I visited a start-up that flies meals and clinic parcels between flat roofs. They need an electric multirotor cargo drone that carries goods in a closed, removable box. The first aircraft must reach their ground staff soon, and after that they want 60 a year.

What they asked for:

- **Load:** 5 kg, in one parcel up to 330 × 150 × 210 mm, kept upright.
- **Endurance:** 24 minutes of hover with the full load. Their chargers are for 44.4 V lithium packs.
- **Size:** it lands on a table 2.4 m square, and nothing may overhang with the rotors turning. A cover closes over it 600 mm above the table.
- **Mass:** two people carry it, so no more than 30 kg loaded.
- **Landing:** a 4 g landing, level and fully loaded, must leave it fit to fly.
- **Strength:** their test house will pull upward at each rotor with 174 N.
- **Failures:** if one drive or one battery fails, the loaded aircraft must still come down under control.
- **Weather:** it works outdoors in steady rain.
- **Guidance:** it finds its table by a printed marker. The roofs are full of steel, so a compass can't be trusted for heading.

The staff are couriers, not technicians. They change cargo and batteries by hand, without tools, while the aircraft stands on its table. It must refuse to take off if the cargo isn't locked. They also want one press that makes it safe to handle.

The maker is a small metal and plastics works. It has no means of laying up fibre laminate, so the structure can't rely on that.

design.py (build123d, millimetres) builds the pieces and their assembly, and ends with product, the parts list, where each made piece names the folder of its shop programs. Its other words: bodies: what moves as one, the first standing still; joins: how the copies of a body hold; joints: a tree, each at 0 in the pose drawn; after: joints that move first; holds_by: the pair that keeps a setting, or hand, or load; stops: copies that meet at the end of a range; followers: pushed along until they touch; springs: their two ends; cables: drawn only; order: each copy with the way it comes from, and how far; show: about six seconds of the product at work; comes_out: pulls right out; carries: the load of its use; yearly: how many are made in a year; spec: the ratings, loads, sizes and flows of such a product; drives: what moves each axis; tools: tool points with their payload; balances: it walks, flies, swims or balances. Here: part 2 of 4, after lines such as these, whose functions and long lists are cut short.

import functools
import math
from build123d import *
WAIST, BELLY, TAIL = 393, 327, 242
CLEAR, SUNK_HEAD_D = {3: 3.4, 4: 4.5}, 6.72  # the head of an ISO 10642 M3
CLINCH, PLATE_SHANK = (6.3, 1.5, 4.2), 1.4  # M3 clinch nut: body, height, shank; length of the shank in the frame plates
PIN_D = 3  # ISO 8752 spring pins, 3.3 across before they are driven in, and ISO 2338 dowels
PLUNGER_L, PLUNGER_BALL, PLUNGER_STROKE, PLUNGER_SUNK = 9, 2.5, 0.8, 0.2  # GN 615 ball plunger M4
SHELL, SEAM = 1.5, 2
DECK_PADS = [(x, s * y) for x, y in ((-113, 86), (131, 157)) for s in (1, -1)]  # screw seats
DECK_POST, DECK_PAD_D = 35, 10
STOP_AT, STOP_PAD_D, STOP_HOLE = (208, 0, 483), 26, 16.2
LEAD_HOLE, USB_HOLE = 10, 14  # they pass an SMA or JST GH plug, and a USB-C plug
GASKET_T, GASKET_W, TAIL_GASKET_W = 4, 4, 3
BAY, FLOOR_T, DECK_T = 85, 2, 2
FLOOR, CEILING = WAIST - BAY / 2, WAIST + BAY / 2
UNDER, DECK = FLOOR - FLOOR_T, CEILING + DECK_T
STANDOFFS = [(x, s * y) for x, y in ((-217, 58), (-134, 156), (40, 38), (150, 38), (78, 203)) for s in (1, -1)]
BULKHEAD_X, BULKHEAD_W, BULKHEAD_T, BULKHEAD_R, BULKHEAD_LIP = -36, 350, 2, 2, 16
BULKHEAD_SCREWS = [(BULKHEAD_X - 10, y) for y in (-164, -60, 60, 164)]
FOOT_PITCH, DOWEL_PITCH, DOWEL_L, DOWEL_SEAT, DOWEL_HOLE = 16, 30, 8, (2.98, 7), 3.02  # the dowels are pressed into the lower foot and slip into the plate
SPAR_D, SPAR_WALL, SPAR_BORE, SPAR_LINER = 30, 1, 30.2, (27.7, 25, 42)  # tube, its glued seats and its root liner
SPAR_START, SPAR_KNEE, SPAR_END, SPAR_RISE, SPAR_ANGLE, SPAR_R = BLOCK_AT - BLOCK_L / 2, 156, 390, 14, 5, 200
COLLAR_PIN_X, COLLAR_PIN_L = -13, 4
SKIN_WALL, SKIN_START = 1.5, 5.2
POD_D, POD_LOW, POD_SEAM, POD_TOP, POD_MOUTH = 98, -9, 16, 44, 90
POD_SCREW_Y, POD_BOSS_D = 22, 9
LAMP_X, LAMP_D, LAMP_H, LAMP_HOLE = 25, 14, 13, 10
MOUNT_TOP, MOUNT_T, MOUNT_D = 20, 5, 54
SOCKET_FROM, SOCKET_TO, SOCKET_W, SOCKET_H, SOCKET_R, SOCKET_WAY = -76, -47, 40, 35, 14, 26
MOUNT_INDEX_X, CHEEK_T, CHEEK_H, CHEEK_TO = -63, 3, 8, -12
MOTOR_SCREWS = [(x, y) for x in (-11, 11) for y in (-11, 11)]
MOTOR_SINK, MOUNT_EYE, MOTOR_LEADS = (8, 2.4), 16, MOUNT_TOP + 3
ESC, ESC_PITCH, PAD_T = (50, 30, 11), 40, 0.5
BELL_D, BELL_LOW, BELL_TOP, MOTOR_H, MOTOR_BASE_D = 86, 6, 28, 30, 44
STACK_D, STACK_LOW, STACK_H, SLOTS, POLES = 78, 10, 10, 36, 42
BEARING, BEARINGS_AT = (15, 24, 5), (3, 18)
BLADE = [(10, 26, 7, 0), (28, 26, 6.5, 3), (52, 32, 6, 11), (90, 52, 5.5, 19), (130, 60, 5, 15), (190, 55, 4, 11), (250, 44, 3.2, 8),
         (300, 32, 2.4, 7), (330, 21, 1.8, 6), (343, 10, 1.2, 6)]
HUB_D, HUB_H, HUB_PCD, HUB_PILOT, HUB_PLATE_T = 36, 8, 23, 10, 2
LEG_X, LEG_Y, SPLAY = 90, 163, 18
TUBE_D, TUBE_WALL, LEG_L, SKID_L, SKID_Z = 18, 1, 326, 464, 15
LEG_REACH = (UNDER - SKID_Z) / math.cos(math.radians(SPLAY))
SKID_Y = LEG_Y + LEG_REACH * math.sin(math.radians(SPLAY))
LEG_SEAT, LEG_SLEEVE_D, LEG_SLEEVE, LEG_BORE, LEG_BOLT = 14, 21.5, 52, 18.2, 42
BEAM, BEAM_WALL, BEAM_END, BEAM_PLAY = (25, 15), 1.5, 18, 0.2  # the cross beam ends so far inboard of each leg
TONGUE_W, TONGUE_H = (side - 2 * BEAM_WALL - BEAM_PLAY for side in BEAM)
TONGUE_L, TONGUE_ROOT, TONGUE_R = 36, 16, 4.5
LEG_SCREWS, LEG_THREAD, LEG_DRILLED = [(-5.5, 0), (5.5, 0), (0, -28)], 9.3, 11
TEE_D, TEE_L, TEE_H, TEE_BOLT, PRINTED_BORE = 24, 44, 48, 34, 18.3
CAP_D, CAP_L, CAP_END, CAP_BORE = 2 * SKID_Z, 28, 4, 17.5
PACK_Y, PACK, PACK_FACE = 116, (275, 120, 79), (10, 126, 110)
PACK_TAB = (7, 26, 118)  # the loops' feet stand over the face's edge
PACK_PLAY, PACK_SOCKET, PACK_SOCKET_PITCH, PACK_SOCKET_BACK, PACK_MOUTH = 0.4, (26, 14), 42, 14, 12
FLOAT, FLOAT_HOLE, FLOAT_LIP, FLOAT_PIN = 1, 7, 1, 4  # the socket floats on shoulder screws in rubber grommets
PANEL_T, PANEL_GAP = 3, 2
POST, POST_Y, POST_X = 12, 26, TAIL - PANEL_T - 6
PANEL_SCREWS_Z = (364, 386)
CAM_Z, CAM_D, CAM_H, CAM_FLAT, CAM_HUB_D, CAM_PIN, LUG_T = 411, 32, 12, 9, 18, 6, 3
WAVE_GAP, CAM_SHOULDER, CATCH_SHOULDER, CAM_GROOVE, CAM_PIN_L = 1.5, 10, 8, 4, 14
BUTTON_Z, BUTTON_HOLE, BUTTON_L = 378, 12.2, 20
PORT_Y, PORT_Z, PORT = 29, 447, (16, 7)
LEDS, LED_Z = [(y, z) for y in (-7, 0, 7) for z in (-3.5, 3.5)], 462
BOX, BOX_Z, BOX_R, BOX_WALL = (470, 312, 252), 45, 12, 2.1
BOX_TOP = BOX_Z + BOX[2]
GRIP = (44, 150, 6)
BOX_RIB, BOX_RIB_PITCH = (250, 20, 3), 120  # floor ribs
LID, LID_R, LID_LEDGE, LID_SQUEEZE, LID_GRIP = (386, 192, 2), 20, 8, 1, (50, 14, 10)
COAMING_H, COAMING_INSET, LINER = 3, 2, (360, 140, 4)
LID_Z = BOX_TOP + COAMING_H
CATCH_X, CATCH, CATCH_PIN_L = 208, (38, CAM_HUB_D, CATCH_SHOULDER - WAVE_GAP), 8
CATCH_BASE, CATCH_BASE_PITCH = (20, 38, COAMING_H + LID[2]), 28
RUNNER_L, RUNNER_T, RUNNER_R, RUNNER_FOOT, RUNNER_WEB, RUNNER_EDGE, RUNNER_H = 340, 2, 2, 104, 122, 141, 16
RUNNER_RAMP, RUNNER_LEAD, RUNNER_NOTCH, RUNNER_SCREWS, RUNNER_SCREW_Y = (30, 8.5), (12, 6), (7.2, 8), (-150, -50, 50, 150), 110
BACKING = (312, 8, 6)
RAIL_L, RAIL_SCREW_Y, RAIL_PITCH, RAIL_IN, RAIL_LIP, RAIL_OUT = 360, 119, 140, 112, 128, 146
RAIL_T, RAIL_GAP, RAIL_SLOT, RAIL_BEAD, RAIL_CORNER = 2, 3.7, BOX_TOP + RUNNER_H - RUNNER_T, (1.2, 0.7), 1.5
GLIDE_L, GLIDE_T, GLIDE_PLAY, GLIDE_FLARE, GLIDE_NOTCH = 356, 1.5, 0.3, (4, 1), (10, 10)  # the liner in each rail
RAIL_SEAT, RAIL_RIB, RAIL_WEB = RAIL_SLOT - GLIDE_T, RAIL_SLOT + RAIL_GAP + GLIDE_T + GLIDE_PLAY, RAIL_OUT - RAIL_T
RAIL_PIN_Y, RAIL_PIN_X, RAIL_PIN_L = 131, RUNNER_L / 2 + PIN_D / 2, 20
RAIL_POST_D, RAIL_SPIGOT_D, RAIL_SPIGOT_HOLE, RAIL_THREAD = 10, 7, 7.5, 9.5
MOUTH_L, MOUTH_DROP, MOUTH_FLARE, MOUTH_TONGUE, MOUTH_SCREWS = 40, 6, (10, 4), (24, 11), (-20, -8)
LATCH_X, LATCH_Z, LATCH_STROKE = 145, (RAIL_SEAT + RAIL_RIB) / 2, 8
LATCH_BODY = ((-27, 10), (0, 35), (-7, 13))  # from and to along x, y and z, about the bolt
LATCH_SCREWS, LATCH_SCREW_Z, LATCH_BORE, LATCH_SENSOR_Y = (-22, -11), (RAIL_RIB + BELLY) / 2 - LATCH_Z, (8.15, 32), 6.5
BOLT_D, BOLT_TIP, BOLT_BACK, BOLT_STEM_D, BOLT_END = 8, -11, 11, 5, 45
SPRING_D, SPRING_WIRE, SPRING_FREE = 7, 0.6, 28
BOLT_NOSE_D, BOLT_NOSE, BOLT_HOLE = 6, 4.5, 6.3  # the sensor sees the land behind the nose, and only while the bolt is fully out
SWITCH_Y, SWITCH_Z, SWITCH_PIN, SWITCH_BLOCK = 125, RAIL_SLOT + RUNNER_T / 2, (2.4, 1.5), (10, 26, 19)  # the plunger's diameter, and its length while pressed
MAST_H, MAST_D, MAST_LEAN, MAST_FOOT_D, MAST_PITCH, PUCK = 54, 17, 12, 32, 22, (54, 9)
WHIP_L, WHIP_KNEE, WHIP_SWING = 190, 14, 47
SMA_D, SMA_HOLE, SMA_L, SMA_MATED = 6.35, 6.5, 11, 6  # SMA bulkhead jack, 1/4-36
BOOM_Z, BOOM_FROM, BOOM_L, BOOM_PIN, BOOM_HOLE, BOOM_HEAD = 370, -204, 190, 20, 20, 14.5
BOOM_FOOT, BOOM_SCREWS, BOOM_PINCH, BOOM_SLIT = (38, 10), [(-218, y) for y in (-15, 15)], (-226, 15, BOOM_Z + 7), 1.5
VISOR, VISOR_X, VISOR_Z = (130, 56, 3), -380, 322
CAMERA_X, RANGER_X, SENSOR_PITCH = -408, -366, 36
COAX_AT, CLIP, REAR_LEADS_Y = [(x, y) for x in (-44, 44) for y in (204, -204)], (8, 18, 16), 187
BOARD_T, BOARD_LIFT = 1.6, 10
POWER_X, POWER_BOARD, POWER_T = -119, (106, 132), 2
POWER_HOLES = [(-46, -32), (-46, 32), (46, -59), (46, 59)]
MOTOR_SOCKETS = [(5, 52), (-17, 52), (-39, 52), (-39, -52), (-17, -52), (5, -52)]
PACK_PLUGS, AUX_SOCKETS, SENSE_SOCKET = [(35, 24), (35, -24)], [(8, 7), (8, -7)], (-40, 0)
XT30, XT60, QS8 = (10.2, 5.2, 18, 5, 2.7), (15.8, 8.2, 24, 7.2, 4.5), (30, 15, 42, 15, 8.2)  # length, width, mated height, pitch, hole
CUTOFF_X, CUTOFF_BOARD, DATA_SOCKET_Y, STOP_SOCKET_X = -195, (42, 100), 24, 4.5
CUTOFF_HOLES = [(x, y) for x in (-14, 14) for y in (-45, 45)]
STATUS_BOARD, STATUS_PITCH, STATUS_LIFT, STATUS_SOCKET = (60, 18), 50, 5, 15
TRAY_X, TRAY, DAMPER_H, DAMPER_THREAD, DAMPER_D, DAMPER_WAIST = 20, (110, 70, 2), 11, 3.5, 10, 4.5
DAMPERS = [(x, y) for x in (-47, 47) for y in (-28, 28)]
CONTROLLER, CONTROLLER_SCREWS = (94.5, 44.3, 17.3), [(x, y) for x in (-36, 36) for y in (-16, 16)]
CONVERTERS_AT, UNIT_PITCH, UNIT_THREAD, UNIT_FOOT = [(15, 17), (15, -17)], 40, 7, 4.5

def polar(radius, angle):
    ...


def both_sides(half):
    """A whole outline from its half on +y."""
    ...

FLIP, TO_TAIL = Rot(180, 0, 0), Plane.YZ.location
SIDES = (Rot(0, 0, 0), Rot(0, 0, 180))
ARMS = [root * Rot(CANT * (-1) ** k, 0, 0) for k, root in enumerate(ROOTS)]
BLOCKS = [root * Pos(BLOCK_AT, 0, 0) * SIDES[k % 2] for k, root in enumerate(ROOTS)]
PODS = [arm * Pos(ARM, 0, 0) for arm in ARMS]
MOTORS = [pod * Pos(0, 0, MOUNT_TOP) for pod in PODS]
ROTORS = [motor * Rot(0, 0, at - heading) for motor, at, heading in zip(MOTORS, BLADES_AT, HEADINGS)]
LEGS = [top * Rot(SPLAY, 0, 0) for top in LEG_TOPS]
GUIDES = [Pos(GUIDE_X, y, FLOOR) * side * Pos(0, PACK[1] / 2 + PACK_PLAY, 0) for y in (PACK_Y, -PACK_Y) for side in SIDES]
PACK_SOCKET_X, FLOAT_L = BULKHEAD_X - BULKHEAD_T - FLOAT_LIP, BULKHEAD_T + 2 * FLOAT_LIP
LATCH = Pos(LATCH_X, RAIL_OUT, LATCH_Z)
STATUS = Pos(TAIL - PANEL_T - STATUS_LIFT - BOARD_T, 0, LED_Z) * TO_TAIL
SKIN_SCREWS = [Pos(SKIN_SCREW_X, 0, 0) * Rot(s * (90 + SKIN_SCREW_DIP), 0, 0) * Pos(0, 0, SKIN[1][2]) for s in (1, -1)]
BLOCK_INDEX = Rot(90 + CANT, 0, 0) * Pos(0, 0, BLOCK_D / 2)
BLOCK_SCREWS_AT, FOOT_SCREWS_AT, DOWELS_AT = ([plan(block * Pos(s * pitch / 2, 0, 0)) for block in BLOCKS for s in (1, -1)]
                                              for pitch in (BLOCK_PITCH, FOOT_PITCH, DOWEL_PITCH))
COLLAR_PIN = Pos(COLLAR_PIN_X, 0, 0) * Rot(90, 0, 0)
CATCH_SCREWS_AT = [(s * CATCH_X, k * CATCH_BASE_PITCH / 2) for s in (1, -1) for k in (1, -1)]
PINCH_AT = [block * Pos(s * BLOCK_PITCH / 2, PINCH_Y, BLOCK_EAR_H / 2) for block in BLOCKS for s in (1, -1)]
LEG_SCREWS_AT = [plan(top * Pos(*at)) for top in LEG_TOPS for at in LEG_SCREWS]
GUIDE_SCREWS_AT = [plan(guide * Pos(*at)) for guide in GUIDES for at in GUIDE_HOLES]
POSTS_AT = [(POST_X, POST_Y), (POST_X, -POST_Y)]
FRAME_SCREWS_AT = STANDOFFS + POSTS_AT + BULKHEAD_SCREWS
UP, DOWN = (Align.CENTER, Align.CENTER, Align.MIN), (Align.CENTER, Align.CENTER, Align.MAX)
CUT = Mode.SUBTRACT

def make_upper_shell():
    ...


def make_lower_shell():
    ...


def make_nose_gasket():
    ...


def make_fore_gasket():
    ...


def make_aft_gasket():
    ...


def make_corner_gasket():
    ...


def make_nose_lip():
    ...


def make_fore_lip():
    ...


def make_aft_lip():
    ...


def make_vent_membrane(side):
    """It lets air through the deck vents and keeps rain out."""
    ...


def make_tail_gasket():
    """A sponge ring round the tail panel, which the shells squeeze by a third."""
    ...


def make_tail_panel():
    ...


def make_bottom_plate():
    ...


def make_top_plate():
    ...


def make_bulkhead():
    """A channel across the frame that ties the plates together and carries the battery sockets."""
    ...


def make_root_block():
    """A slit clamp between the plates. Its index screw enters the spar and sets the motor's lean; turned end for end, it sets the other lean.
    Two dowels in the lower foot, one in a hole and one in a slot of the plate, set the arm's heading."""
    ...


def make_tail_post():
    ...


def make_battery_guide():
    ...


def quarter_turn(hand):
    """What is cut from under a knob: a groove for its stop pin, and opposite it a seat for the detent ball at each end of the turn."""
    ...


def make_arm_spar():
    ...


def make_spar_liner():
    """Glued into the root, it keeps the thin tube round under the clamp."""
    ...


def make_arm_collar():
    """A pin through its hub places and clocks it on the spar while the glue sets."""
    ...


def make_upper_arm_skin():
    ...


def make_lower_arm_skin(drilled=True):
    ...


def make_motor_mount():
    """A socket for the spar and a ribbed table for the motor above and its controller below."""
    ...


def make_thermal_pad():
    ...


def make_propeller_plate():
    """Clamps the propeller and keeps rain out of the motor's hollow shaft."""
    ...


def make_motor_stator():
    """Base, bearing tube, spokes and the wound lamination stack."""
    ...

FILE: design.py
def make_motor_bell():
    """Vented bell with its magnets, hollow shaft and propeller seat."""
    with BuildPart() as bell:
        with BuildSketch(Plane.XZ):
            shaft, rim, lid = BEARING[0] / 2 - 0.02, BELL_D / 2, BELL_TOP - 2.5
            seat = BEARINGS_AT[1] + BEARING[2]
            Polygon((3, 1.5), (shaft + 1.4, 1.5), (shaft + 1.4, BEARINGS_AT[0] - 0.05), (shaft, BEARINGS_AT[0] - 0.05), (shaft, seat), (shaft + 1.4, seat),
                    (shaft + 1.4, seat + 0.5), (15, seat + 0.5), (17, lid), (rim - 1.5, lid), (rim - 1.5, BELL_LOW), (rim, BELL_LOW), (rim, BELL_TOP - 1.5),
                    (rim - 2, BELL_TOP), (17, BELL_TOP), (16, MOTOR_H), (HUB_PILOT / 2 - 0.03, MOTOR_H), (HUB_PILOT / 2 - 0.03, MOTOR_H + 5), (3, MOTOR_H + 5), align=None)
        revolve()
        with Locations((0, 0, STACK_LOW + STACK_H / 2)), PolarLocations(STACK_D / 2 + 0.4, POLES):
            Box(2.4, 4.6, STACK_H + 1, align=(Align.MIN, Align.CENTER, Align.CENTER))
        with BuildSketch(Plane.XY.offset(BELL_TOP)):
            with PolarLocations(29, 10):
                SlotOverall(18, 10)
        extrude(amount=-3, mode=CUT)
        with Locations((0, 0, MOTOR_H)), PolarLocations(HUB_PCD / 2, 4, 45):
            Cylinder(1.5, 7, align=DOWN, mode=CUT)
    return bell.part


def make_propeller(hand=1):
    """Two blades; hand 1 turns anticlockwise, seen from above."""
    foil = [(-0.6, -0.2), (-0.2, 0.35), (0.15, 0.5), (0.35, 0.25), (0.4, -0.1), (0.33, -0.42), (0.1, -0.5), (-0.25, -0.42), (-0.6, -0.35)]
    with BuildPart() as blade:
        for r, chord, thick, angle in BLADE:
            points = [Vector(hand * u * chord, v * thick).rotate(Axis.Z, hand * angle) + (0, HUB_H / 2) for u, v in foil]
            with BuildSketch(Plane.YZ.offset(r)):
                with BuildLine():
                    Spline(*points)
                    Line(points[-1], points[0])
                make_face()
        loft()
    with BuildPart() as propeller:
        Cylinder(HUB_D / 2, HUB_H, align=UP)
        with PolarLocations(0, 2):
            add(blade.part)
        Hole(HUB_PILOT / 2)
        with PolarLocations(HUB_PCD / 2, 4, 45):
            Hole(1.6)
    return propeller.part


def make_speed_controller():
    with BuildPart() as case:
        Box(*ESC, align=DOWN)
        fillet(case.edges().filter_by(Axis.Z), 3)
        with GridLocations(ESC_PITCH, 0, 2, 1):
            Hole(CLEAR[3] / 2)
        with Locations((0, 0, -ESC[2])), GridLocations(4, 0, 7, 1):
            Box(2, ESC[1], 4, mode=CUT)
    return case.part


def make_position_lamp():
    with BuildPart() as lamp:
        Cylinder(LAMP_D / 2, LAMP_H, align=DOWN)
        fillet(lamp.edges().sort_by(Axis.Z)[0], 3)
        Cylinder(LAMP_HOLE / 2 - 0.1, 6, align=UP)
    return lamp.part


# Landing gear
def make_leg_socket():
    """A knee: its sleeve takes the leg, and its tongue hands the leg's bending on to the cross beam."""
    face = Plane(Rot(-SPLAY, 0, 0))
    high, low, tip = (TONGUE_H - BEAM[1]) / 2, -(TONGUE_H + BEAM[1]) / 2, -BEAM_END - TONGUE_L
    tongue = [Vector(corner).rotate(Axis.Z, -SPLAY) for corner in ((-TONGUE_W / 2, 0), (-TONGUE_ROOT, high), (tip, high), (tip, low), (-TONGUE_ROOT, low))]
    with BuildPart() as socket:
        with BuildSketch(Plane.YZ) as profile:
            Polygon((-TONGUE_ROOT, -LEG_SEAT), (TONGUE_W / 2, -LEG_SEAT), (TONGUE_W / 2, -TONGUE_W / 2 * math.tan(math.radians(SPLAY))), *tongue, align=None)
            fillet([profile.vertices().sort_by_distance(tongue[k])[0] for k in (1, 4)], TONGUE_R)
            chamfer(profile.vertices().sort_by(Axis.X)[:2], 1)
        extrude(amount=TONGUE_W / 2, both=True)
        with Locations((0, 0, -LEG_SEAT)):
            Cylinder(LEG_SLEEVE_D / 2, LEG_SLEEVE - LEG_SEAT, align=DOWN)
            Cylinder(LEG_BORE / 2, LEG_SLEEVE, align=DOWN, mode=CUT)
        chamfer(socket.edges().group_by(Axis.Z)[0].sort_by(SortBy.RADIUS)[0], 0.5)
        with Locations(face), Locations(*LEG_SCREWS[:2]):
            Cylinder(2, LEG_THREAD, align=DOWN, mode=CUT)
            Cylinder(1.65, LEG_DRILLED, align=DOWN, mode=CUT)
        with Locations(face), Locations(LEG_SCREWS[2]):
            Hole(2)
        with Locations(Pos(0, 0, -LEG_BOLT) * TO_TAIL):
            Hole(CLEAR[3] / 2)
    return socket.part


def make_cross_beam():
    """It joins a left leg to a right one under the bottom plate, so that a landing doesn't bend the plate."""
    with BuildPart() as beam:
        with BuildSketch(Plane.XZ):
            Rectangle(*BEAM)
            Rectangle(*[side - 2 * BEAM_WALL for side in BEAM], mode=CUT)
        extrude(amount=LEG_Y - BEAM_END, both=True)
        with GridLocations(0, 2 * (LEG_Y + LEG_SCREWS[2][1]), 1, 2):
            Cylinder(CLEAR[4] / 2, BEAM[1], align=UP, mode=CUT)
    return beam.part


def drilled_tube(length, holes):
    """A tube that hangs from z = 0, with cross holes along x at these distances."""
    with BuildPart() as tube:
        Cylinder(TUBE_D / 2, length, align=DOWN)
        Hole(TUBE_D / 2 - TUBE_WALL)
        with Locations(*[Pos(0, 0, -at) * TO_TAIL for at in holes]):
            Hole(CLEAR[3] / 2)
    return tube.part


LEG_HOLES = (LEG_BOLT - LEG_SEAT, LEG_REACH - TEE_BOLT - LEG_SEAT)
SKID_HOLES = (SKID_L / 2 - LEG_X, SKID_L / 2 + LEG_X)
BOOM_HOLES = (BOOM_PIN, BOOM_L - 10)


def make_leg():
    return drilled_tube(LEG_L, LEG_HOLES)


def make_skid():
    return drilled_tube(SKID_L, SKID_HOLES)


def make_skid_tee():
    with BuildPart() as tee:
        Cylinder(TEE_D / 2, TEE_L, rotation=(0, 90, 0))
        Cylinder(TEE_D / 2 - 0.5, TEE_H, align=UP)
        chamfer(tee.edges().filter_by(GeomType.CIRCLE), 1)
        bolts = Pos(0, 0, TEE_BOLT) * TO_TAIL, Rot(90, 0, 0)
        with Locations(*bolts):
            Cylinder(4.5, TEE_D + 1)
        Cylinder(PRINTED_BORE / 2, TEE_L, rotation=(0, 90, 0), mode=CUT)
        with Locations((0, 0, LEG_REACH - LEG_SEAT - LEG_L)):
            Cylinder(PRINTED_BORE / 2, TEE_H, align=UP, mode=CUT)
        with Locations(Pos(0, 0, TEE_H), *[side * Pos(TEE_L / 2, 0, 0) * TO_TAIL for side in SIDES]):
            Cone(PRINTED_BORE / 2 - 0.5, PRINTED_BORE / 2 + 0.5, 1, align=DOWN, mode=CUT)
        with Locations(*bolts):
            Hole(CLEAR[3] / 2)
    return tee.part


def make_skid_cap():
    with BuildPart() as cap:
        with Locations((0, 0, CAP_END)):
            Cylinder(CAP_D / 2, CAP_L, align=DOWN)
        fillet(cap.edges().filter_by(GeomType.CIRCLE), 3)
        Cylinder(CAP_BORE / 2, CAP_L, align=DOWN, mode=CUT)
    return cap.part


def box_body(wall=0.0):
    """The closed box with a raised seat for the lid, which rain runs round, and a hand grip under each end; with wall, the room inside."""
    with BuildPart() as body:
        with Locations((0, 0, BOX_Z + BOX[2] / 2)):
            Box(*[size - 2 * wall for size in BOX])
        fillet(body.edges(), BOX_R - wall)
        with BuildSketch(Plane.XY.offset(LID_Z - wall)):
            inset = COAMING_INSET + wall / 2
            RectangleRounded(LID[0] - 2 * inset, LID[1] - 2 * inset, LID_R - inset)
        extrude(amount=-2 * COAMING_H, taper=-37)
        with BuildSketch(Plane.XY.offset(BOX_Z + GRIP[2] + wall)):
            with GridLocations(BOX[0], 0, 2, 1):
                RectangleRounded(GRIP[0] + wall, GRIP[1] + wall, 10)
        extrude(amount=-2 * GRIP[2], taper=-55, mode=CUT)
        with BuildSketch(Plane.XY.offset(BOX_Z + BOX_RIB[2] + wall)):
            with GridLocations(BOX_RIB_PITCH, 0, 3, 1):
                SlotOverall(BOX_RIB[0] + wall / 2, BOX_RIB[1] + wall / 2, rotation=90)
        extrude(amount=-2 * BOX_RIB[2], taper=-60, mode=CUT)
    return body.part


def make_cargo_box():
    outside, room = box_body(), box_body(BOX_WALL)
    with BuildPart() as box:
        add(outside)
        add(room, mode=CUT)
        with BuildSketch(Plane.XY.offset(LID_Z)):
            RectangleRounded(LID[0] - 2 * LID_LEDGE, LID[1] - 2 * LID_LEDGE, LID_R - LID_LEDGE)
            with Locations(*[(x, s * RUNNER_SCREW_Y) for x in RUNNER_SCREWS for s in (1, -1)]):
                Circle(CLEAR[4] / 2)
            with Locations(*CATCH_SCREWS_AT):
                Circle(CLEAR[3] / 2)
            with GridLocations(2 * CATCH_X - CAM_PIN, 0, 2, 1):
                SlotCenterToCenter(CAM_PIN, 6)
        extrude(amount=-10, mode=CUT)
    return box.part


def lid_plate(inset, thickness):
    with BuildPart() as plate:
        with BuildSketch():
            RectangleRounded(LID[0] - 2 * inset, LID[1] - 2 * inset, LID_R - inset)
        extrude(amount=thickness)
    return plate.part


def make_box_lid():
    return lid_plate(0, LID[2])


def make_lid_liner():
    """Closed-cell foam that plugs the opening: the opening's edge squeezes it all round."""
    return lid_plate(LID_LEDGE - LID_SQUEEZE, LINER[2])


def make_lid_grip():
    length, width, height = LID_GRIP
    with BuildPart() as grip:
        with BuildSketch(Plane.YZ):
            Rectangle(width, height, align=(Align.CENTER, Align.MIN))
            with Locations((0, height / 2)), GridLocations(width, 0, 2, 1):
                SlotOverall(width - 3, height - 3, mode=CUT)
        extrude(amount=length / 2, both=True)
    return grip.part


def make_floor_liner():
    with BuildPart() as liner:
        with BuildSketch():
            RectangleRounded(*LINER[:2], 10)
        extrude(amount=LINER[2])
    return liner.part


def make_lid_catch():
    """A turn button with a quarter turn between stops; a ball detent holds it shut and open."""
    cuts = Rot(0, 0, -90) * quarter_turn(-1)
    with BuildPart() as catch:
        with BuildSketch():
            with Locations(((CATCH[1] - CATCH[0]) / 2, 0)):
                SlotOverall(*CATCH[:2])
        extrude(amount=CATCH[2])
        chamfer(catch.edges().filter_by(Plane.XY), 0.5)
        with Locations((-17, 0, CATCH[2])):
            Box(18, 3, 5, align=UP)
        Hole(2.65)
        add(cuts, mode=CUT)
    return catch.part


def make_catch_base():
    """It carries the catch's pivot, detent and stop pin, and is bolted on, over sealant, while the box is open."""
    with BuildPart() as base:
        Box(*CATCH_BASE, align=DOWN)
        with Locations((0, 0), (-CAM_PIN, 0)):
            Hole(2)
        with Locations((CAM_PIN, 0)):
            Hole(PIN_D / 2)
        with GridLocations(0, CATCH_BASE_PITCH, 1, 2):
            CounterSinkHole(CLEAR[3] / 2, SUNK_HEAD_D / 2, counter_sink_angle=90)
    return base.part


def make_box_runner():
    """A Z section on the box. Its ramp pushes the latch bolt aside, and the bolt drops into its one notch only when the box is home."""
    mid = RUNNER_T / 2
    with BuildPart() as runner:
        with BuildSketch(Plane.YZ) as profile:
            Polygon((RUNNER_FOOT, 0), (RUNNER_WEB + RUNNER_T, 0), (RUNNER_WEB + RUNNER_T, RUNNER_H - RUNNER_T), (RUNNER_EDGE, RUNNER_H - RUNNER_T),
                    (RUNNER_EDGE, RUNNER_H), (RUNNER_WEB, RUNNER_H), (RUNNER_WEB, RUNNER_T), (RUNNER_FOOT, RUNNER_T), align=None)
            fillet(profile.vertices().filter_by(lambda v: abs(v.X - RUNNER_WEB) < 3 and mid < v.Y < RUNNER_H - mid), RUNNER_R)
            fillet(profile.vertices().filter_by(lambda v: abs(v.X - RUNNER_WEB) < 3 and not mid < v.Y < RUNNER_H - mid), RUNNER_R + RUNNER_T)
        extrude(amount=RUNNER_L / 2, both=True)
        with BuildSketch():
            nose = -RUNNER_L / 2
            Polygon((nose, RUNNER_EDGE - RUNNER_RAMP[1]), (nose + RUNNER_RAMP[0], RUNNER_EDGE), (nose, RUNNER_EDGE), align=None)
            Polygon((-nose, RUNNER_EDGE - RUNNER_LEAD[1]), (-nose, RUNNER_EDGE), (-nose - RUNNER_LEAD[0], RUNNER_EDGE), align=None)
            with Locations((LATCH_X, RUNNER_EDGE)):
                RectangleRounded(RUNNER_NOTCH[0], 2 * RUNNER_NOTCH[1], 1)
            with Locations(*[(x, RUNNER_SCREW_Y) for x in RUNNER_SCREWS]):
                Circle(CLEAR[4] / 2)
        extrude(amount=RUNNER_H, mode=CUT)
    return runner.part


def make_backing_strip():
    with BuildPart() as strip:
        Box(*BACKING, align=DOWN)
        with Locations(*[(x, 0) for x in RUNNER_SCREWS]):
            Hole(2)
    return strip.part


BEAD_Y, BEAD_H = RAIL_LIP + RAIL_BEAD[0], RAIL_BEAD[1]
RAIL_SECTION = [(RAIL_LIP, RAIL_SEAT - RAIL_T), (RAIL_OUT, RAIL_SEAT - RAIL_T), (RAIL_OUT, BELLY - RAIL_CORNER), (RAIL_OUT - RAIL_CORNER, BELLY),
                (RAIL_IN, BELLY), (RAIL_IN, BELLY - RAIL_T), (RAIL_WEB, BELLY - RAIL_T), (RAIL_WEB, RAIL_RIB + RAIL_T), (RAIL_LIP, RAIL_RIB + RAIL_T),
                (RAIL_LIP, RAIL_RIB - BEAD_H), (BEAD_Y, RAIL_RIB - BEAD_H), (BEAD_Y, RAIL_RIB), (RAIL_WEB, RAIL_RIB),
                (RAIL_WEB, RAIL_SEAT), (BEAD_Y, RAIL_SEAT), (BEAD_Y, RAIL_SEAT + BEAD_H), (RAIL_LIP, RAIL_SEAT + BEAD_H)]
GLIDE_IN, GLIDE_TOP = BEAD_Y + GLIDE_PLAY, RAIL_RIB - GLIDE_PLAY
GLIDE_SECTION = [(GLIDE_IN, RAIL_SEAT), (RAIL_WEB, RAIL_SEAT), (RAIL_WEB, GLIDE_TOP), (GLIDE_IN, GLIDE_TOP), (GLIDE_IN, RAIL_SLOT + RAIL_GAP),
                 (RAIL_WEB - GLIDE_T, RAIL_SLOT + RAIL_GAP), (RAIL_WEB - GLIDE_T, RAIL_SLOT), (GLIDE_IN, RAIL_SLOT)]
RAIL_WEB_HOLES = [LATCH_X + x for x in LATCH_SCREWS] + [s * (RAIL_L / 2 + x) for x in MOUTH_SCREWS for s in (1, -1)]


def make_box_rail():
    """The runner slides in its lined slot, up to a pin at the nose end. Turned end for end, it serves on the other side."""
    with BuildPart() as rail:
        with BuildSketch(Plane.YZ):
            Polygon(*RAIL_SECTION, align=None)
        extrude(amount=RAIL_L / 2, both=True)
        with Locations((0, RAIL_SCREW_Y, BELLY)), GridLocations(RAIL_PITCH, 0, 3, 1):
            Hole(CLEAR[4] / 2)
        with Locations((0, RAIL_PIN_Y, BELLY)), GridLocations(2 * RAIL_PIN_X, 0, 2, 1):
            Hole(PIN_D / 2)
        with Locations(*[Pos(x, RAIL_OUT, LATCH_Z + LATCH_SCREW_Z) * Rot(90, 0, 0) for x in RAIL_WEB_HOLES]):
            Hole(CLEAR[3] / 2)
        with Locations(LATCH * Rot(90, 0, 0)):
            Cylinder(BOLT_HOLE / 2, RAIL_T, align=UP, mode=CUT)
    return rail.part


def make_rail_liner():
    """A slippery channel behind the rail's beads. The stop pin keys it at the nose end, and it is free to grow toward the mouth.
    Its ends are flared, and the latch bolt passes its notch."""
    (run, rise), end, gap = GLIDE_FLARE, GLIDE_L / 2, RAIL_GAP / 2
    with BuildPart() as liner:
        with BuildSketch(Plane.YZ):
            Polygon(*GLIDE_SECTION, align=None)
        extrude(amount=end, both=True)
        with BuildSketch(Plane.XZ):
            with Locations((0, RAIL_SLOT + gap)), PolarLocations(0, 2):
                Polygon(*both_sides([(end - run, gap), (end, gap + rise)]), align=None)
        extrude(amount=-RAIL_OUT, mode=CUT)
        with Locations((0, GLIDE_IN, LATCH_Z)), GridLocations(2 * RAIL_PIN_X, 0, 2, 1):
            Box(PIN_D, 2 * PIN_D, RAIL_RIB - RAIL_SEAT, mode=CUT)
        with Locations((LATCH_X, RAIL_WEB, LATCH_Z)):
            Box(GLIDE_NOTCH[0], 2 * GLIDE_NOTCH[1], RAIL_RIB - RAIL_SEAT, mode=CUT)
    return liner.part


def make_right_rail_mouth():
    """A funnel on the rail's tail end. Its upper ramp runs down from the belly and shuts the channel over the rib, so the slot is the only way in."""
    low, high, wall, flare = RAIL_SLOT - MOUTH_DROP, RAIL_SLOT + RAIL_GAP, RAIL_T + GLIDE_T + GLIDE_PLAY, MOUTH_L - MOUTH_FLARE[0]
    sole = [(0, RAIL_SEAT - RAIL_T), (flare - 6, low - 1), (MOUTH_L, low - 1)]
    roof = [(MOUTH_L, BELLY), (0, BELLY)]
    with BuildPart() as mouth:
        with BuildSketch(Plane.XZ.offset(-RAIL_OUT)):
            Polygon(*sole, (MOUTH_L, low), (flare, low + 1), (2, RAIL_SLOT), (0, RAIL_SLOT - 1), align=None)
            Polygon((0, high + 1), (2, high), (MOUTH_L, BELLY - 1), *roof, align=None)
        extrude(amount=RAIL_OUT - RAIL_LIP)
        with BuildSketch(Plane.XZ.offset(-RAIL_OUT)):
            Polygon(*sole, *roof, align=None)
        extrude(amount=wall)
        with BuildSketch(Plane.XY.offset(low + 1)):
            Polygon((flare, RAIL_OUT - wall), (MOUTH_L, RAIL_OUT - wall), (MOUTH_L, RAIL_OUT - 1), align=None)
        extrude(amount=high + MOUTH_DROP - low, mode=CUT)
        with BuildSketch():
            Polygon((flare, RAIL_LIP), (MOUTH_L, RAIL_LIP), (MOUTH_L, RAIL_LIP + MOUTH_FLARE[1]), align=None)
        extrude(amount=BELLY, mode=CUT)
        with Locations((0, RAIL_WEB, LATCH_Z + LATCH_SCREW_Z)):
            Box(*MOUTH_TONGUE, BELLY - RAIL_RIB - 2 * RAIL_T - GLIDE_PLAY, align=(Align.MAX, Align.MAX, Align.CENTER))
        chamfer(mouth.edges().group_by(Axis.X)[0], 0.8)
        with Locations(*[Pos(x, RAIL_WEB, LATCH_Z + LATCH_SCREW_Z) * Rot(90, 0, 0) for x in MOUTH_SCREWS]):
            Hole(1.15)
    return mouth.part


def make_left_rail_mouth():
    right = make_right_rail_mouth()
    with BuildPart() as mouth:
        mirror(right, about=Plane.XZ)
    return mouth.part


def make_rail_standoff():
    """Its spigot passes through the belly and bears on the rail, so the cargo's screws clamp only metal."""
    length = UNDER - BELLY
    with BuildPart() as post:
        Cylinder(RAIL_SPIGOT_D / 2, SHELL, align=UP)
        chamfer(post.edges().sort_by(Axis.Z)[0], 0.3)
        with Locations((0, 0, SHELL)):
            Cylinder(RAIL_POST_D / 2, length - SHELL, align=UP)
        Hole(1.65)
        with Locations((0, 0, 0), (0, 0, length - RAIL_THREAD)):
            Cylinder(2, RAIL_THREAD, align=UP, mode=CUT)
    return post.part


def make_latch_housing():
    with BuildPart() as housing:
        with Locations(tuple(low for low, _ in LATCH_BODY)):
            Box(*[high - low for low, high in LATCH_BODY], align=Align.MIN)
        fillet(housing.edges().filter_by(Axis.Y), 2)
        with Locations(Plane.XZ):
            Cylinder(LATCH_BORE[0] / 2, LATCH_BORE[1], align=DOWN, mode=CUT)
            Cone(LATCH_BORE[0] / 2, LATCH_BORE[0] / 2 + 0.4, 0.4, align=DOWN, mode=CUT)
            Hole(2.1)
            with Locations(*[(x, LATCH_SCREW_Z) for x in LATCH_SCREWS]):
                Cylinder(1.5, 7.5, align=DOWN, mode=CUT)
                Cylinder(1.25, 9, align=DOWN, mode=CUT)
        with Locations(Pos(0, LATCH_SENSOR_Y, 0) * TO_TAIL):
            Cylinder(2.5, LATCH_BODY[0][1], align=UP, mode=CUT)
    return housing.part


BOLT_PROFILE = [(BOLT_NOSE_D / 2 - 0.5, BOLT_TIP), (BOLT_NOSE_D / 2, BOLT_TIP + 0.5), (BOLT_NOSE_D / 2, BOLT_NOSE),
                (BOLT_D / 2, BOLT_NOSE), (BOLT_D / 2, BOLT_BACK), (BOLT_STEM_D / 2, BOLT_BACK),
                (BOLT_STEM_D / 2, LATCH_BORE[1] - LATCH_STROKE), (2, LATCH_BORE[1] - LATCH_STROKE), (2, BOLT_END - 0.5), (1.5, BOLT_END)]


def make_latch_bolt():
    with BuildPart() as bolt:
        with BuildSketch(Plane.XZ):
            Polygon((0, BOLT_TIP), *BOLT_PROFILE, (0, BOLT_END), align=None)
        revolve()
    return bolt.part


def make_latch_spring():
    return make_sleeve(SPRING_D, SPRING_D - 2 * SPRING_WIRE, LATCH_BORE[1] - BOLT_BACK)


def make_switch_block():
    """It closes the nose end of the left rail, in the holes that a mouth would use, and holds the runner switch beside the stop pin."""
    with BuildPart() as block:
        with Locations((0, RAIL_OUT, BELLY - RAIL_T)):
            Box(*SWITCH_BLOCK, align=(Align.MIN, Align.MAX, Align.MAX))
        with Locations((0, RAIL_WEB, LATCH_Z + LATCH_SCREW_Z)):
            Box(*MOUTH_TONGUE, BELLY - RAIL_RIB - 2 * RAIL_T - GLIDE_PLAY, align=(Align.MAX, Align.MAX, Align.CENTER))
        with Locations(Pos(0, SWITCH_Y, SWITCH_Z) * TO_TAIL):
            Cylinder(2.5, SWITCH_BLOCK[0], align=UP, mode=CUT)
        with Locations(*[Pos(x, RAIL_WEB, LATCH_Z + LATCH_SCREW_Z) * Rot(90, 0, 0) for x in MOUTH_SCREWS]):
            Hole(1.5)
    return block.part


def make_runner_switch():
    """Drawn with its plunger pressed by the runner's end."""
    with BuildPart() as switch:
        Cylinder(2.5, SENSOR_L, align=UP)
        Cylinder(SWITCH_PIN[0] / 2, SWITCH_PIN[1], align=DOWN)
    return switch.part


# Antennas and camera
def make_gnss_mast():
    lean = Rot(-MAST_LEAN, 0, 0)
    with BuildPart() as mast:
        with Locations(lean * Pos(0, 0, MAST_H)):
            Cylinder(MAST_D / 2, MAST_H + 5, align=DOWN)
            Cone(MAST_D / 2 - 1, 20, 4, align=DOWN)
            Cylinder(20, 1.5, align=DOWN)
        split(bisect_by=Plane.XY)
        Cone(MAST_FOOT_D / 2, MAST_FOOT_D / 2 - 1, 3, align=UP)
        with BuildSketch():
            SlotCenterToCenter(MAST_PITCH, 7)
        extrude(amount=10)
        with GridLocations(MAST_PITCH, 0, 2, 1):
            Cylinder(1.15, 8.8, align=UP, mode=CUT)
        with Locations(lean):
            Hole(LEAD_HOLE / 2)
    return mast.part


def make_gnss_antenna():
    with BuildPart() as puck:
        Cylinder(PUCK[0] / 2, PUCK[1], align=UP)
        fillet(puck.edges().sort_by(Axis.Z)[-1], 5)
        Cylinder(LEAD_HOLE / 2 - 0.15, 8, align=DOWN)
    return puck.part


def make_antenna_jack():
    with BuildPart() as jack:
        with BuildSketch():
            RegularPolygon(5, 6)
        extrude(amount=2)
        Cylinder(2, 4, align=UP)
        Cylinder(SMA_D / 2, SMA_L, align=DOWN)
    return jack.part


def make_whip_antenna(swing=0):
    with BuildPart() as whip:
        Cylinder(5, WHIP_KNEE, align=DOWN)
        with Locations(Pos(0, 0, -WHIP_KNEE) * Rot(0, -swing, 0)):
            Sphere(5.5)
            Cone(2.6, 4, WHIP_L, align=DOWN)
        Cylinder(SMA_D / 2, SMA_MATED, align=DOWN, mode=CUT)
    return whip.part


def make_camera_boom():
    return drilled_tube(BOOM_L, BOOM_HOLES)


def make_boom_socket():
    """A slit clamp: one screw through the boom clocks it, and one across the slit squeezes it."""
    axis = BOOM_Z - FLOOR
    with BuildPart() as socket:
        with BuildSketch(Plane.YZ.offset(2)) as profile:
            Rectangle(TEE_D, axis + BOOM_HEAD, align=(Align.CENTER, Align.MIN))
            fillet(profile.vertices().group_by(Axis.Y)[-1], 8)
            Rectangle(*BOOM_FOOT, align=(Align.CENTER, Align.MIN))
            Rectangle(BOOM_FOOT[0] / 2, BOOM_PINCH[2] - FLOOR, align=Align.MIN)
        extrude(amount=-32)
        with Locations(Pos(0, 0, axis) * TO_TAIL):
            Cylinder(PRINTED_BORE / 2, 30, align=DOWN, mode=CUT)
        chamfer(socket.faces().sort_by(Axis.X)[0].inner_wires()[0].edges(), 0.6)
        with Locations(Pos(0, 0, axis) * TO_TAIL):
            Hole(TUBE_D / 2 - 2 * TUBE_WALL)
            Box(BOOM_FOOT[0], BOOM_SLIT, BOOM_L, align=(Align.MIN, Align.CENTER, Align.CENTER), mode=CUT)
        with Locations(*[(x - BOOM_FROM, y) for x, y in BOOM_SCREWS]):
            Cylinder(1.15, BOOM_FOOT[1], align=UP, mode=CUT)
        with Locations((-BOOM_PIN, 0, axis), (BOOM_PINCH[0] - BOOM_FROM, BOOM_PINCH[1], axis)):
            Hole(1.15)
            Cylinder(CLEAR[3] / 2, TEE_D, align=UP, mode=CUT)
    return socket.part


def make_camera_bracket():
    """A visor over the camera and the rangefinder, hung from the boom's end."""
    axis, end = BOOM_Z - VISOR_Z, BOOM_FROM - BOOM_L - VISOR_X
    with BuildPart() as bracket:
        with BuildSketch():
            RectangleRounded(*VISOR[:2], 18)
        extrude(amount=VISOR[2])
        with BuildSketch(Plane.XZ):
            Polygon((end - 25, 1), (end + 55, 1), (end + 28, axis), (end - 1, axis), align=None)
        extrude(amount=2, both=True)
        bolt = Pos(BOOM_FROM - BOOM_HOLES[1] - VISOR_X, 0, axis)
        with Locations(Pos(end - 2, 0, axis) * TO_TAIL):
            Cylinder(TEE_D / 2 - 0.5, 32, align=UP)
        with Locations(bolt * Pos(0, 0, BOOM_HEAD)):
            Cylinder(4, axis + BOOM_HEAD - 1, align=DOWN)
            Cylinder(1.15, 34, align=DOWN, mode=CUT)
            Cylinder(CLEAR[3] / 2, BOOM_HEAD, align=DOWN, mode=CUT)
        with Locations(Pos(end, 0, axis) * TO_TAIL):
            Cylinder(PRINTED_BORE / 2, 60, align=UP, mode=CUT)
        with Locations((CAMERA_X - VISOR_X, 0), (RANGER_X - VISOR_X, 0)), GridLocations(0, SENSOR_PITCH, 1, 2):
            Hole(CLEAR[3] / 2)
    return bracket.part


def sensor_head(length, lens_d, lens_h):
    with BuildPart() as head:
        Box(length, 44, 40, align=DOWN)
        fillet(head.edges().filter_by(Axis.Z), 4)
        Cylinder(lens_d / 2, 40 + lens_h, align=DOWN)
        with Locations((0, 0, -40 - lens_h)):
            Cone(lens_d / 2 - 2, lens_d / 2 - 6, 3, align=UP, mode=CUT)
        with GridLocations(0, SENSOR_PITCH, 1, 2):
            Cylinder(1.5, UNIT_THREAD, align=DOWN, mode=CUT)
    return head.part


def make_landing_camera():
    return sensor_head(40, 34, 37)


def make_rangefinder():
    return sensor_head(42, 32, 25)


# Boards and bought electronics
def bare_board(size, thickness, holes):
    with BuildPart() as board:
        with BuildSketch():
            Rectangle(*size)
            with Locations(*holes):
                Circle(1.6, mode=CUT)
        extrude(amount=thickness)
    return board.part


def make_power_board():
    blank = bare_board(POWER_BOARD, POWER_T, POWER_HOLES)
    with BuildPart() as board:
        add(blank)
        for places, (*_, pitch, hole) in ((PACK_PLUGS, QS8), (MOTOR_SOCKETS, XT60), (AUX_SOCKETS, XT30)):
            with Locations(*places), GridLocations(pitch, 0, 2, 1):
                Hole(hole / 2)
    return board.part


def make_cutoff_board():
    return bare_board(CUTOFF_BOARD, BOARD_T, CUTOFF_HOLES)


def make_status_board():
    return bare_board(STATUS_BOARD, BOARD_T, [(STATUS_PITCH / 2, 0), (-STATUS_PITCH / 2, 0)])


def make_xt_connector(size):
    """A two-pole power socket with its plug in it; the bevelled end keys the poles."""
    length, width, height = size[:3]
    with BuildPart() as pair:
        with BuildSketch() as outline:
            Rectangle(length, width)
            chamfer(outline.vertices().group_by(Axis.X)[0], width / 4)
        extrude(amount=height)
        with Locations((0, 0, height * 0.75)), GridLocations(0, width, 1, 2):
            Box(length / 2, 1, height / 4, mode=CUT)
    return pair.part


def make_cased_unit(size, fins=0):
    with BuildPart() as case:
        Box(*size, align=UP)
        fillet(case.edges().filter_by(Axis.Z), 3)
        if fins:
            with Locations((0, 0, size[2])), GridLocations(0, (size[1] - 6) / fins, 1, fins):
                Box(size[0], 3, size[2] / 2, mode=CUT)
        with Locations((0, 0, size[2])), GridLocations(UNIT_PITCH, 0, 2, 1):
            CounterBoreHole(CLEAR[3] / 2, 3.25, size[2] - UNIT_FOOT)
    return case.part


def make_flight_controller():
    with BuildPart() as controller:
        Box(*CONTROLLER, align=UP)
        Box(38.4, 38.4, 31, align=UP)
        fillet(controller.edges().filter_by(Axis.Z), 3)
        with Locations(*CONTROLLER_SCREWS):
            Cylinder(1.5, UNIT_THREAD, align=UP, mode=CUT)
    return controller.part


def make_avionics_tray():
    with BuildPart() as tray:
        with BuildSketch():
            RectangleRounded(*TRAY[:2], 7)
            RectangleRounded(54, 34, 6, mode=CUT)
            with Locations(*DAMPERS, *CONTROLLER_SCREWS):
                Circle(CLEAR[3] / 2, mode=CUT)
        extrude(amount=TRAY[2])
    return tray.part


def socket_outline(play=0.0):
    """Bevelled at one end, so that a pack goes home only one way up."""
    with BuildSketch() as outline:
        Rectangle(PACK_SOCKET[0] + play, PACK_SOCKET[1] + play)
        chamfer(outline.vertices().group_by(Axis.X)[0], 4)
        fillet(outline.vertices(), 1.5)
    return outline.sketch


def make_battery():
    """A cased pack with a face plate, two grab loops, a locking lug and a mouth for the blind-mate socket."""
    mouth = Plane.YZ.offset(-PACK[0]) * socket_outline(PACK_PLAY)
    with BuildPart() as pack:
        Box(*PACK, align=(Align.MAX, Align.CENTER, Align.CENTER))
        fillet(pack.edges().filter_by(Axis.X), 2)
        chamfer(pack.edges().group_by(Axis.X)[0], 1.5)
        with BuildSketch(Plane.YZ):
            RectangleRounded(*PACK_FACE[1:], 6)
        extrude(amount=PACK_FACE[0])
        with GridLocations(0, PACK[1] / 2, 1, 2):
            Box(*PACK_TAB, align=(Align.MIN, Align.CENTER, Align.CENTER))
        with Locations((0, POST_Y - PACK_Y + CAM_FLAT + 1, 0)):
            Box(LUG_T, 25, 2 * (CAM_Z - WAIST) + 12, align=(Align.MIN, Align.MIN, Align.CENTER))
        with Locations(Plane.YZ.offset(PACK_FACE[0])), GridLocations(PACK[1] / 2, 0, 2, 1):
            Box(50, 98, 6, mode=CUT)
        with BuildSketch(Plane.XZ.offset(PACK[1] / 4), Plane.XZ.offset(-PACK[1] / 4)):
            with Locations((4, 0)):
                Ellipse(32, 44)
                Ellipse(26, 36, mode=CUT)
                Rectangle(40, 100, align=(Align.MAX, Align.CENTER), mode=CUT)
        extrude(amount=8, both=True)
        extrude(mouth, PACK_MOUTH + 1, mode=CUT)
    return pack.part

def make_battery_socket():
    back = Plane.YZ.offset(-PACK_SOCKET_BACK) * socket_outline()
    with BuildPart() as socket:
        extrude(back, PACK_SOCKET_BACK + TAIL - PACK[0] + PACK_MOUTH - PACK_SOCKET_X)
        chamfer(socket.edges().group_by(Axis.X)[-1], 1)
        Box(7, PACK_SOCKET_PITCH + 9, PACK_SOCKET[1] + 2, align=(Align.MAX, Align.CENTER, Align.CENTER))
        with Locations(Plane.YZ), GridLocations(PACK_SOCKET_PITCH, 0, 2, 1):
            Hole(1.5)
    return socket.part


def make_panel_button(thread):
    with BuildPart() as button:
        Cylinder(thread / 2 + 2, 2, align=UP)
        Cylinder(thread / 2, 6, align=UP)
        chamfer(button.edges().sort_by(Axis.Z)[-1], 1)
        Cylinder(thread / 2, BUTTON_L, align=DOWN)
    return button.part


def make_service_port():
    with BuildPart() as port:
        with BuildSketch():
            SlotOverall(PORT[0] + 3, PORT[1] + 2)
        extrude(amount=1)
        with BuildSketch():
            SlotOverall(*PORT)
        extrude(amount=-14)
        with BuildSketch(Plane.YZ):
            side, back = PORT[1] / 2, -PANEL_T - 0.1
            Polygon((-side - 0.6, back), (-side, back - 4), (side, back - 4), (side + 0.6, back), align=None)
        extrude(amount=2, both=True)
        with BuildSketch(Plane.XY.offset(1)):
            SlotOverall(8.4, 2.6)  # USB-C
        extrude(amount=-7, mode=CUT)
    return port.part


# Standard parts
def screw(d, length, head_d, head_h, key, dome=0.3):
    with BuildPart() as part:
        Cylinder(head_d / 2, head_h, align=UP)
        fillet(part.edges().sort_by(Axis.Z)[-1], dome)
        Cylinder(d / 2, length, align=DOWN)
        with BuildSketch(Plane.XY.offset(head_h)):
            RegularPolygon(key / 2, 6, major_radius=False)
        extrude(amount=-0.6 * head_h, mode=CUT)
    return part.part


def make_button_screw(d, length):
    return screw(d, length, 1.9 * d, 0.55 * d, (d + 1) / 2, dome=0.45 * d)


def make_cap_screw(d, length):
    return screw(d, length, 1.5 * d + 1, d, d / 2 + 1)


def make_tapping_screw(length):
    return screw(2.9, length, 5.5, 2.4, 2, dome=1)


def make_shoulder_screw(length):
    blank = screw(5, length, 9, 4, 3)
    with BuildPart() as part:
        add(blank)
        Cylinder(2, length + 8, align=DOWN)
    return part.part


def make_float_screw():
    blank = screw(FLOAT_PIN, FLOAT_L, 8, 1.5, 2)
    with BuildPart() as part:
        add(blank)
        Cylinder(1.5, FLOAT_L + 6, align=DOWN)
    return part.part


def make_sunk_screw(length):
    with BuildPart() as part:
        Cone(1.5, SUNK_HEAD_D / 2, SUNK_HEAD_D / 2 - 1.5, align=DOWN)
        Cylinder(1.5, length, align=DOWN)
        with BuildSketch():
            RegularPolygon(1, 6, major_radius=False)
        extrude(amount=-1.1, mode=CUT)
    return part.part


def make_dowel():
    with BuildPart() as pin:
        Cylinder(PIN_D / 2, DOWEL_L, align=UP)
        chamfer(pin.edges().filter_by(GeomType.CIRCLE), 0.3)
    return pin.part


def make_detent_plunger():
    """The threaded case, about the centre of its ball at rest."""
    with BuildPart() as case:
        with Locations((0, 0, PLUNGER_BALL / 2 - PLUNGER_STROKE)):
            Cylinder(2, PLUNGER_L, align=DOWN)
        Cylinder(PLUNGER_BALL / 2 + 0.03, PLUNGER_BALL / 2 + PLUNGER_STROKE, align=DOWN, mode=CUT)
        Cone(PLUNGER_BALL / 2 + 0.03, PLUNGER_BALL / 2 - 0.07, PLUNGER_BALL / 2 - PLUNGER_STROKE, align=UP, mode=CUT)
    return case.part


def make_detent_ball():
    with BuildPart() as ball:
        Sphere(PLUNGER_BALL / 2)
    return ball.part


def make_spring_pin(length):
    with BuildPart() as pin:
        Cylinder(PIN_D / 2, length, align=UP)
        chamfer(pin.edges().filter_by(GeomType.CIRCLE), 0.3)
        Hole(PIN_D * 0.3)
    return pin.part


def make_nut(d, across, height):
    with BuildPart() as nut:
        with BuildSketch():
            RegularPolygon(across / 2, 6, major_radius=False)
            Circle(d / 2, mode=CUT)
        extrude(amount=height)
    return nut.part


def make_sleeve(outside, bore, length):
    """Standoffs, spacers and bearings, and the room that a spring takes."""
    with BuildPart() as sleeve:
        Cylinder(outside / 2, length, align=UP)
        if bore:
            Hole(bore / 2)
    return sleeve.part


def make_tray_damper():
    """A waist of soft gel between two tapped caps. Four carry the tray at 23 Hz, half the rotors' lowest tone."""
    cap = DAMPER_THREAD + 0.5
    with BuildPart() as damper:
        Cylinder(DAMPER_WAIST / 2, DAMPER_H, align=UP)
        with Locations((0, 0, 0), Pos(0, 0, DAMPER_H) * FLIP):
            Cylinder(DAMPER_D / 2, cap, align=UP)
            Cylinder(1.5, DAMPER_THREAD, align=UP, mode=CUT)
    return damper.part


def make_grommet(hole, wall, bore, lip=1.5):
    """For a wall that lies on z = 0."""
    with BuildPart() as grommet:
        with Locations((0, 0, wall / 2)):
            Cylinder(hole / 2 + 0.8, wall + 2 * lip)
        fillet(grommet.edges().filter_by(GeomType.CIRCLE), lip / 2)
        Cylinder(hole, wall, align=UP, mode=CUT)
        Cylinder(hole / 2, wall, align=UP)
        Hole(bore / 2)
    return grommet.part


def make_spar_bush():
    """Keeps the wires off the cut end of the spar; it is 3 % over the liner's bore."""
    with BuildPart() as bush:
        Cylinder(SPAR_D / 2 - 0.1, 1.5, align=DOWN)
        Cylinder(SPAR_LINER[1] / 2 + 0.4, 6, align=UP)
        Hole(11)
    return bush.part


def make_cable_clip():
    with BuildPart() as clip:
        with BuildSketch(Plane.YZ):
            with Locations((0, CLIP[2] / 2)):
                RectangleRounded(*CLIP[1:], 2)
                RectangleRounded(CLIP[1] - 2.4, CLIP[2] - 2.4, 1, mode=CUT)
        extrude(amount=CLIP[0] / 2, both=True)
    return clip.part


def make_clinch_nut(shank=0.9):
    with BuildPart() as nut:
        Cylinder(CLINCH[0] / 2, CLINCH[1], align=UP)
        Cylinder(CLINCH[2] / 2, shank, align=DOWN)
        Hole(1.5)
    return nut.part


def make_latch_knob():
    with BuildPart() as knob:
        Cylinder(4, 12, align=UP)
        with Locations((0, 0, 8)):
            Cylinder(8, 5, align=UP)
        fillet(knob.edges().filter_by(GeomType.CIRCLE).sort_by(SortBy.RADIUS)[-2:], 1.5)
        Cylinder(2, BOLT_END - LATCH_BODY[1][1] + 1, align=UP, mode=CUT)
    return knob.part


def above(points, z):
    return [Pos(x, y, z) for x, y in points]


def below(points, z):
    return [Pos(x, y, z) * FLIP for x, y in points]


TEES = [leg * Pos(0, 0, -LEG_REACH) for leg in LEGS]
SKID_ENDS = {s: [Pos(s * SKID_L / 2, y, SKID_Z) * Rot(0, s * 90, 0) for y in (SKID_Y, -SKID_Y)] for s in (1, -1)}
GEAR_BOLTS = [*[(tee * Rot(-90, 0, 0), TEE_D + 1) for tee in TEES],
              *[(tee * Pos(0, 0, TEE_BOLT) * Rot(0, -90 * (-1) ** k, 0), TEE_D + 1) for k, tee in enumerate(TEES)],
              *[(leg * Pos(0, 0, -LEG_BOLT) * Rot(0, -90 * (-1) ** k, 0), LEG_SLEEVE_D) for k, leg in enumerate(LEGS)]]
MOUNT_SCREWS = [Pos(MOUNT_INDEX_X, 0, SPAR_RISE) * Rot(s * 90, 0, 0) * Pos(0, 0, SOCKET_W / 2) for s in (1, -1)]
ESC_TOP = MOUNT_TOP - MOUNT_T - PAD_T
RUNNER_SCREWS_AT = [(x, s * RUNNER_SCREW_Y) for s in (1, -1) for x in RUNNER_SCREWS]
CATCHES = [side * Pos(CATCH_X, 0, BOX_TOP + CATCH_BASE[2]) for side in SIDES]
BALL_Z = PLUNGER_STROKE - PLUNGER_SUNK - PLUNGER_BALL / 2
DETENTS = [Pos(TAIL + BALL_Z, y, CAM_Z + CAM_PIN) * TO_TAIL for _, y in POSTS_AT] + [catch * Pos(-CAM_PIN, 0, BALL_Z) for catch in CATCHES]
SEAMS = [Pos(0, 0, WAIST), Pos(0, 0, WAIST) * FLIP]
GASKETS = [seam * Pos(0, 0, -GASKET_T / 2) for seam in SEAMS]
BOLT = LATCH * Rot(-90, 0, 0)
STATUS_SCREWS = [Pos(TAIL, s * STATUS_PITCH / 2, LED_Z) * TO_TAIL for s in (1, -1)]
SENSOR_L = 22
CLIPS = [*below([(-20, REAR_LEADS_Y), (-20, -REAR_LEADS_Y)], CEILING), *above([(124, 54), (124, -58)], DECK),
         *[place * Rot(0, 0, 90) for place in above([(-79, 81), (-79, -86)], DECK)]]

if __name__ == "__main__":
    m3x6, m3x8, m3x16, m4x6, m4x8, m4x10 = (make_button_screw(*size) for size in ((3, 6), (3, 8), (3, 16), (4, 6), (4, 8), (4, 10)))
    nut_m3, wave_spring = make_nut(3, 5.5, 4), make_sleeve(10, 5.3, WAVE_GAP)
    skid_cap, tapping_screw = make_skid_cap(), make_tapping_screw(9.5)

    def at(places, piece):
        return [place * piece for place in places]

    assembly = Compound(children=[
        Pos(0, 0, UNDER) * make_bottom_plate(),  # Bottom plate-1
        Pos(0, 0, CEILING) * make_top_plate(),  # Top plate-1
        Pos(BULKHEAD_X, 0, WAIST) * make_bulkhead(),  # Bulkhead-1
        *at(above(BULKHEAD_SCREWS, FLOOR + BULKHEAD_T) + below(BULKHEAD_SCREWS, CEILING - BULKHEAD_T), make_clinch_nut()),  # Clinch nut
        *at(above(STANDOFFS, FLOOR), make_sleeve(6, 3, BAY)),  # Frame standoff
        *at(above(POSTS_AT, WAIST), make_tail_post()),  # Tail post
        *at(below(FRAME_SCREWS_AT, UNDER) + above(FRAME_SCREWS_AT, DECK), m3x8),  # Frame screw
        *at(BLOCKS, make_root_block()),  # Root block
        *at(above(DOWELS_AT, UNDER), make_dowel()),  # Block dowel
        *at(below(FOOT_SCREWS_AT, UNDER) + above(BLOCK_SCREWS_AT, DECK), m4x10),  # Block screw
        *at(PINCH_AT, make_cap_screw(4, 16)),  # Pinch screw
        *at([block * BLOCK_INDEX for block in BLOCKS], m4x6),  # Index screw
        make_upper_shell(),  # Upper shell-1
        make_lower_shell(),  # Lower shell-1
        SEAMS[0] * make_nose_lip(),  # Nose lip-1
        *at(SEAMS, make_fore_lip()),  # Fore lip
        *at(SEAMS, make_aft_lip()),  # Aft lip
        GASKETS[0] * make_nose_gasket(),  # Nose gasket-1
        *at(GASKETS, make_fore_gasket()),  # Fore gasket
        *at(GASKETS, make_aft_gasket()),  # Aft gasket
        *at(GASKETS, make_corner_gasket()),  # Corner gasket
        make_vent_membrane(1),  # Right vent membrane-1
        make_vent_membrane(-1),  # Left vent membrane-1
        *at(above(DECK_PADS, DECK), make_sleeve(6, 3, DECK_POST)),  # Shell standoff
        *at(below(DECK_PADS, CEILING) + above(DECK_PADS, DECK + DECK_POST + SHELL), m3x8),  # Shell screw
        *at(ARMS, make_arm_spar()),  # Arm spar
        *at([arm * Pos(SPAR_START, 0, 0) * TO_TAIL for arm in ARMS], make_spar_liner()),  # Spar liner
        *at([arm * Pos(SPAR_START, 0, 0) * TO_TAIL for arm in ARMS], make_spar_bush()),  # Spar bush
        *at(ARMS, make_arm_collar()),  # Arm collar
        *at([arm * COLLAR_PIN * Pos(0, 0, SPAR_D / 2 - SPAR_WALL) for arm in ARMS], make_spring_pin(COLLAR_PIN_L)),  # Collar pin
        *at(ARMS, make_upper_arm_skin()),  # Upper arm skin
        *at(ARMS, make_lower_arm_skin()),  # Lower arm skin
        *at([arm * place for arm in ARMS for place in SKIN_SCREWS], m3x6),  # Collar screw
        *at([pod * place for pod in PODS for place in below([(0, POD_SCREW_Y), (0, -POD_SCREW_Y)], MOUNT_TOP - MOUNT_T - SKIN_WALL)], m3x6),  # Pod screw
        *at([pod * Pos(LAMP_X, 0, POD_LOW) for pod in PODS], make_position_lamp()),  # Position lamp
        *at(PODS, make_motor_mount()),  # Motor mount
        *at([pod * place for pod in PODS for place in MOUNT_SCREWS], m4x6),  # Mount screw
        *at(MOTORS, make_motor_stator()),  # Motor stator
        *at([motor * Pos(0, 0, z) for motor in MOTORS for z in BEARINGS_AT], make_sleeve(BEARING[1], BEARING[0], BEARING[2])),  # Motor bearing
        *at(ROTORS, make_motor_bell()),  # Motor bell
        *at([pod * place for pod in PODS for place in below(MOTOR_SCREWS, MOUNT_TOP - MOUNT_T + MOTOR_SINK[1])], m4x8),  # Motor screw
        *at([pod * Pos(0, 0, ESC_TOP) for pod in PODS], make_thermal_pad()),  # Thermal pad
        *at([pod * Pos(0, 0, ESC_TOP) for pod in PODS], make_speed_controller()),  # Speed controller
        *at([pod * place for pod in PODS for place in below([(ESC_PITCH / 2, 0), (-ESC_PITCH / 2, 0)], ESC_TOP - ESC[2])], m3x16),  # Controller screw
        *at([rotor * Pos(0, 0, MOTOR_H) for rotor in ROTORS[0::2]], make_propeller(1)),  # Propeller CCW
        *at([rotor * Pos(0, 0, MOTOR_H) for rotor in ROTORS[1::2]], make_propeller(-1)),  # Propeller CW
        *at([rotor * Pos(0, 0, MOTOR_H + HUB_H) for rotor in ROTORS], make_propeller_plate()),  # Propeller plate
        *at([rotor * Pos(*polar(HUB_PCD / 2, a), MOTOR_H + HUB_H + HUB_PLATE_T) for rotor in ROTORS for a in range(45, 360, 90)], m3x16),  # Propeller screw
        *at(LEGS, make_leg_socket()),  # Leg socket
        *at(above([(-LEG_X, 0), (LEG_X, 0)], UNDER - BEAM[1] / 2), make_cross_beam()),  # Cross beam
        *at(above(LEG_SCREWS_AT, FLOOR), m4x10),  # Socket screw
        *at([leg * Pos(0, 0, -LEG_SEAT) for leg in LEGS], make_leg()),  # Leg
        *at(TEES, make_skid_tee()),  # Skid tee
        *at([tee * Pos(LEG_X + SKID_L / 2, 0, 0) * TO_TAIL for tee in TEES[::2]], make_skid()),  # Skid
        *at(SKID_ENDS[-1], skid_cap),  # Front skid cap
        *at(SKID_ENDS[1], skid_cap),  # Rear skid cap
        *at([place * Pos(0, 0, grip / 2) for place, grip in GEAR_BOLTS], make_cap_screw(3, 30)),  # Gear bolt
        *at([place * FLIP * Pos(0, 0, grip / 2) for place, grip in GEAR_BOLTS], nut_m3),  # Gear nut
        Pos(TAIL - PANEL_T, 0, 0) * TO_TAIL * make_tail_panel(),  # Tail panel-1
        Pos(TAIL - PANEL_T, 0, 0) * TO_TAIL * make_tail_gasket(),  # Tail gasket-1
        *at([Pos(TAIL, y, z) * TO_TAIL for _, y in POSTS_AT for z in PANEL_SCREWS_Z], m3x8),  # Panel screw
        *at([Pos(TAIL, y, PORT_Z) * TO_TAIL for y in (PORT_Y, -PORT_Y)], make_service_port()),  # Service port
        Pos(TAIL, 0, BUTTON_Z) * TO_TAIL * make_panel_button(12),  # Power button-1
        Pos(TAIL - PANEL_T, 0, BUTTON_Z) * TO_TAIL * FLIP * make_nut(12, 14, 2),  # Power button nut-1
        Pos(STOP_AT) * make_panel_button(16),  # Stop button-1
        Pos(STOP_AT) * Pos(0, 0, -SHELL) * FLIP * make_nut(16, 19, 3),  # Stop button nut-1
        STATUS * make_status_board(),  # Status board-1
        *at(STATUS_SCREWS, m3x16),  # Status screw
        *at([place * Pos(0, 0, -PANEL_T - STATUS_LIFT) for place in STATUS_SCREWS], make_sleeve(6, 3.2, STATUS_LIFT)),  # Status spacer
        *at([place * FLIP * Pos(0, 0, PANEL_T + STATUS_LIFT + BOARD_T) for place in STATUS_SCREWS], nut_m3),  # Status nut
        *at(GUIDES, make_battery_guide()),  # Battery guide
        *at(below(GUIDE_SCREWS_AT, UNDER), make_button_screw(3, 10)),  # Guide screw
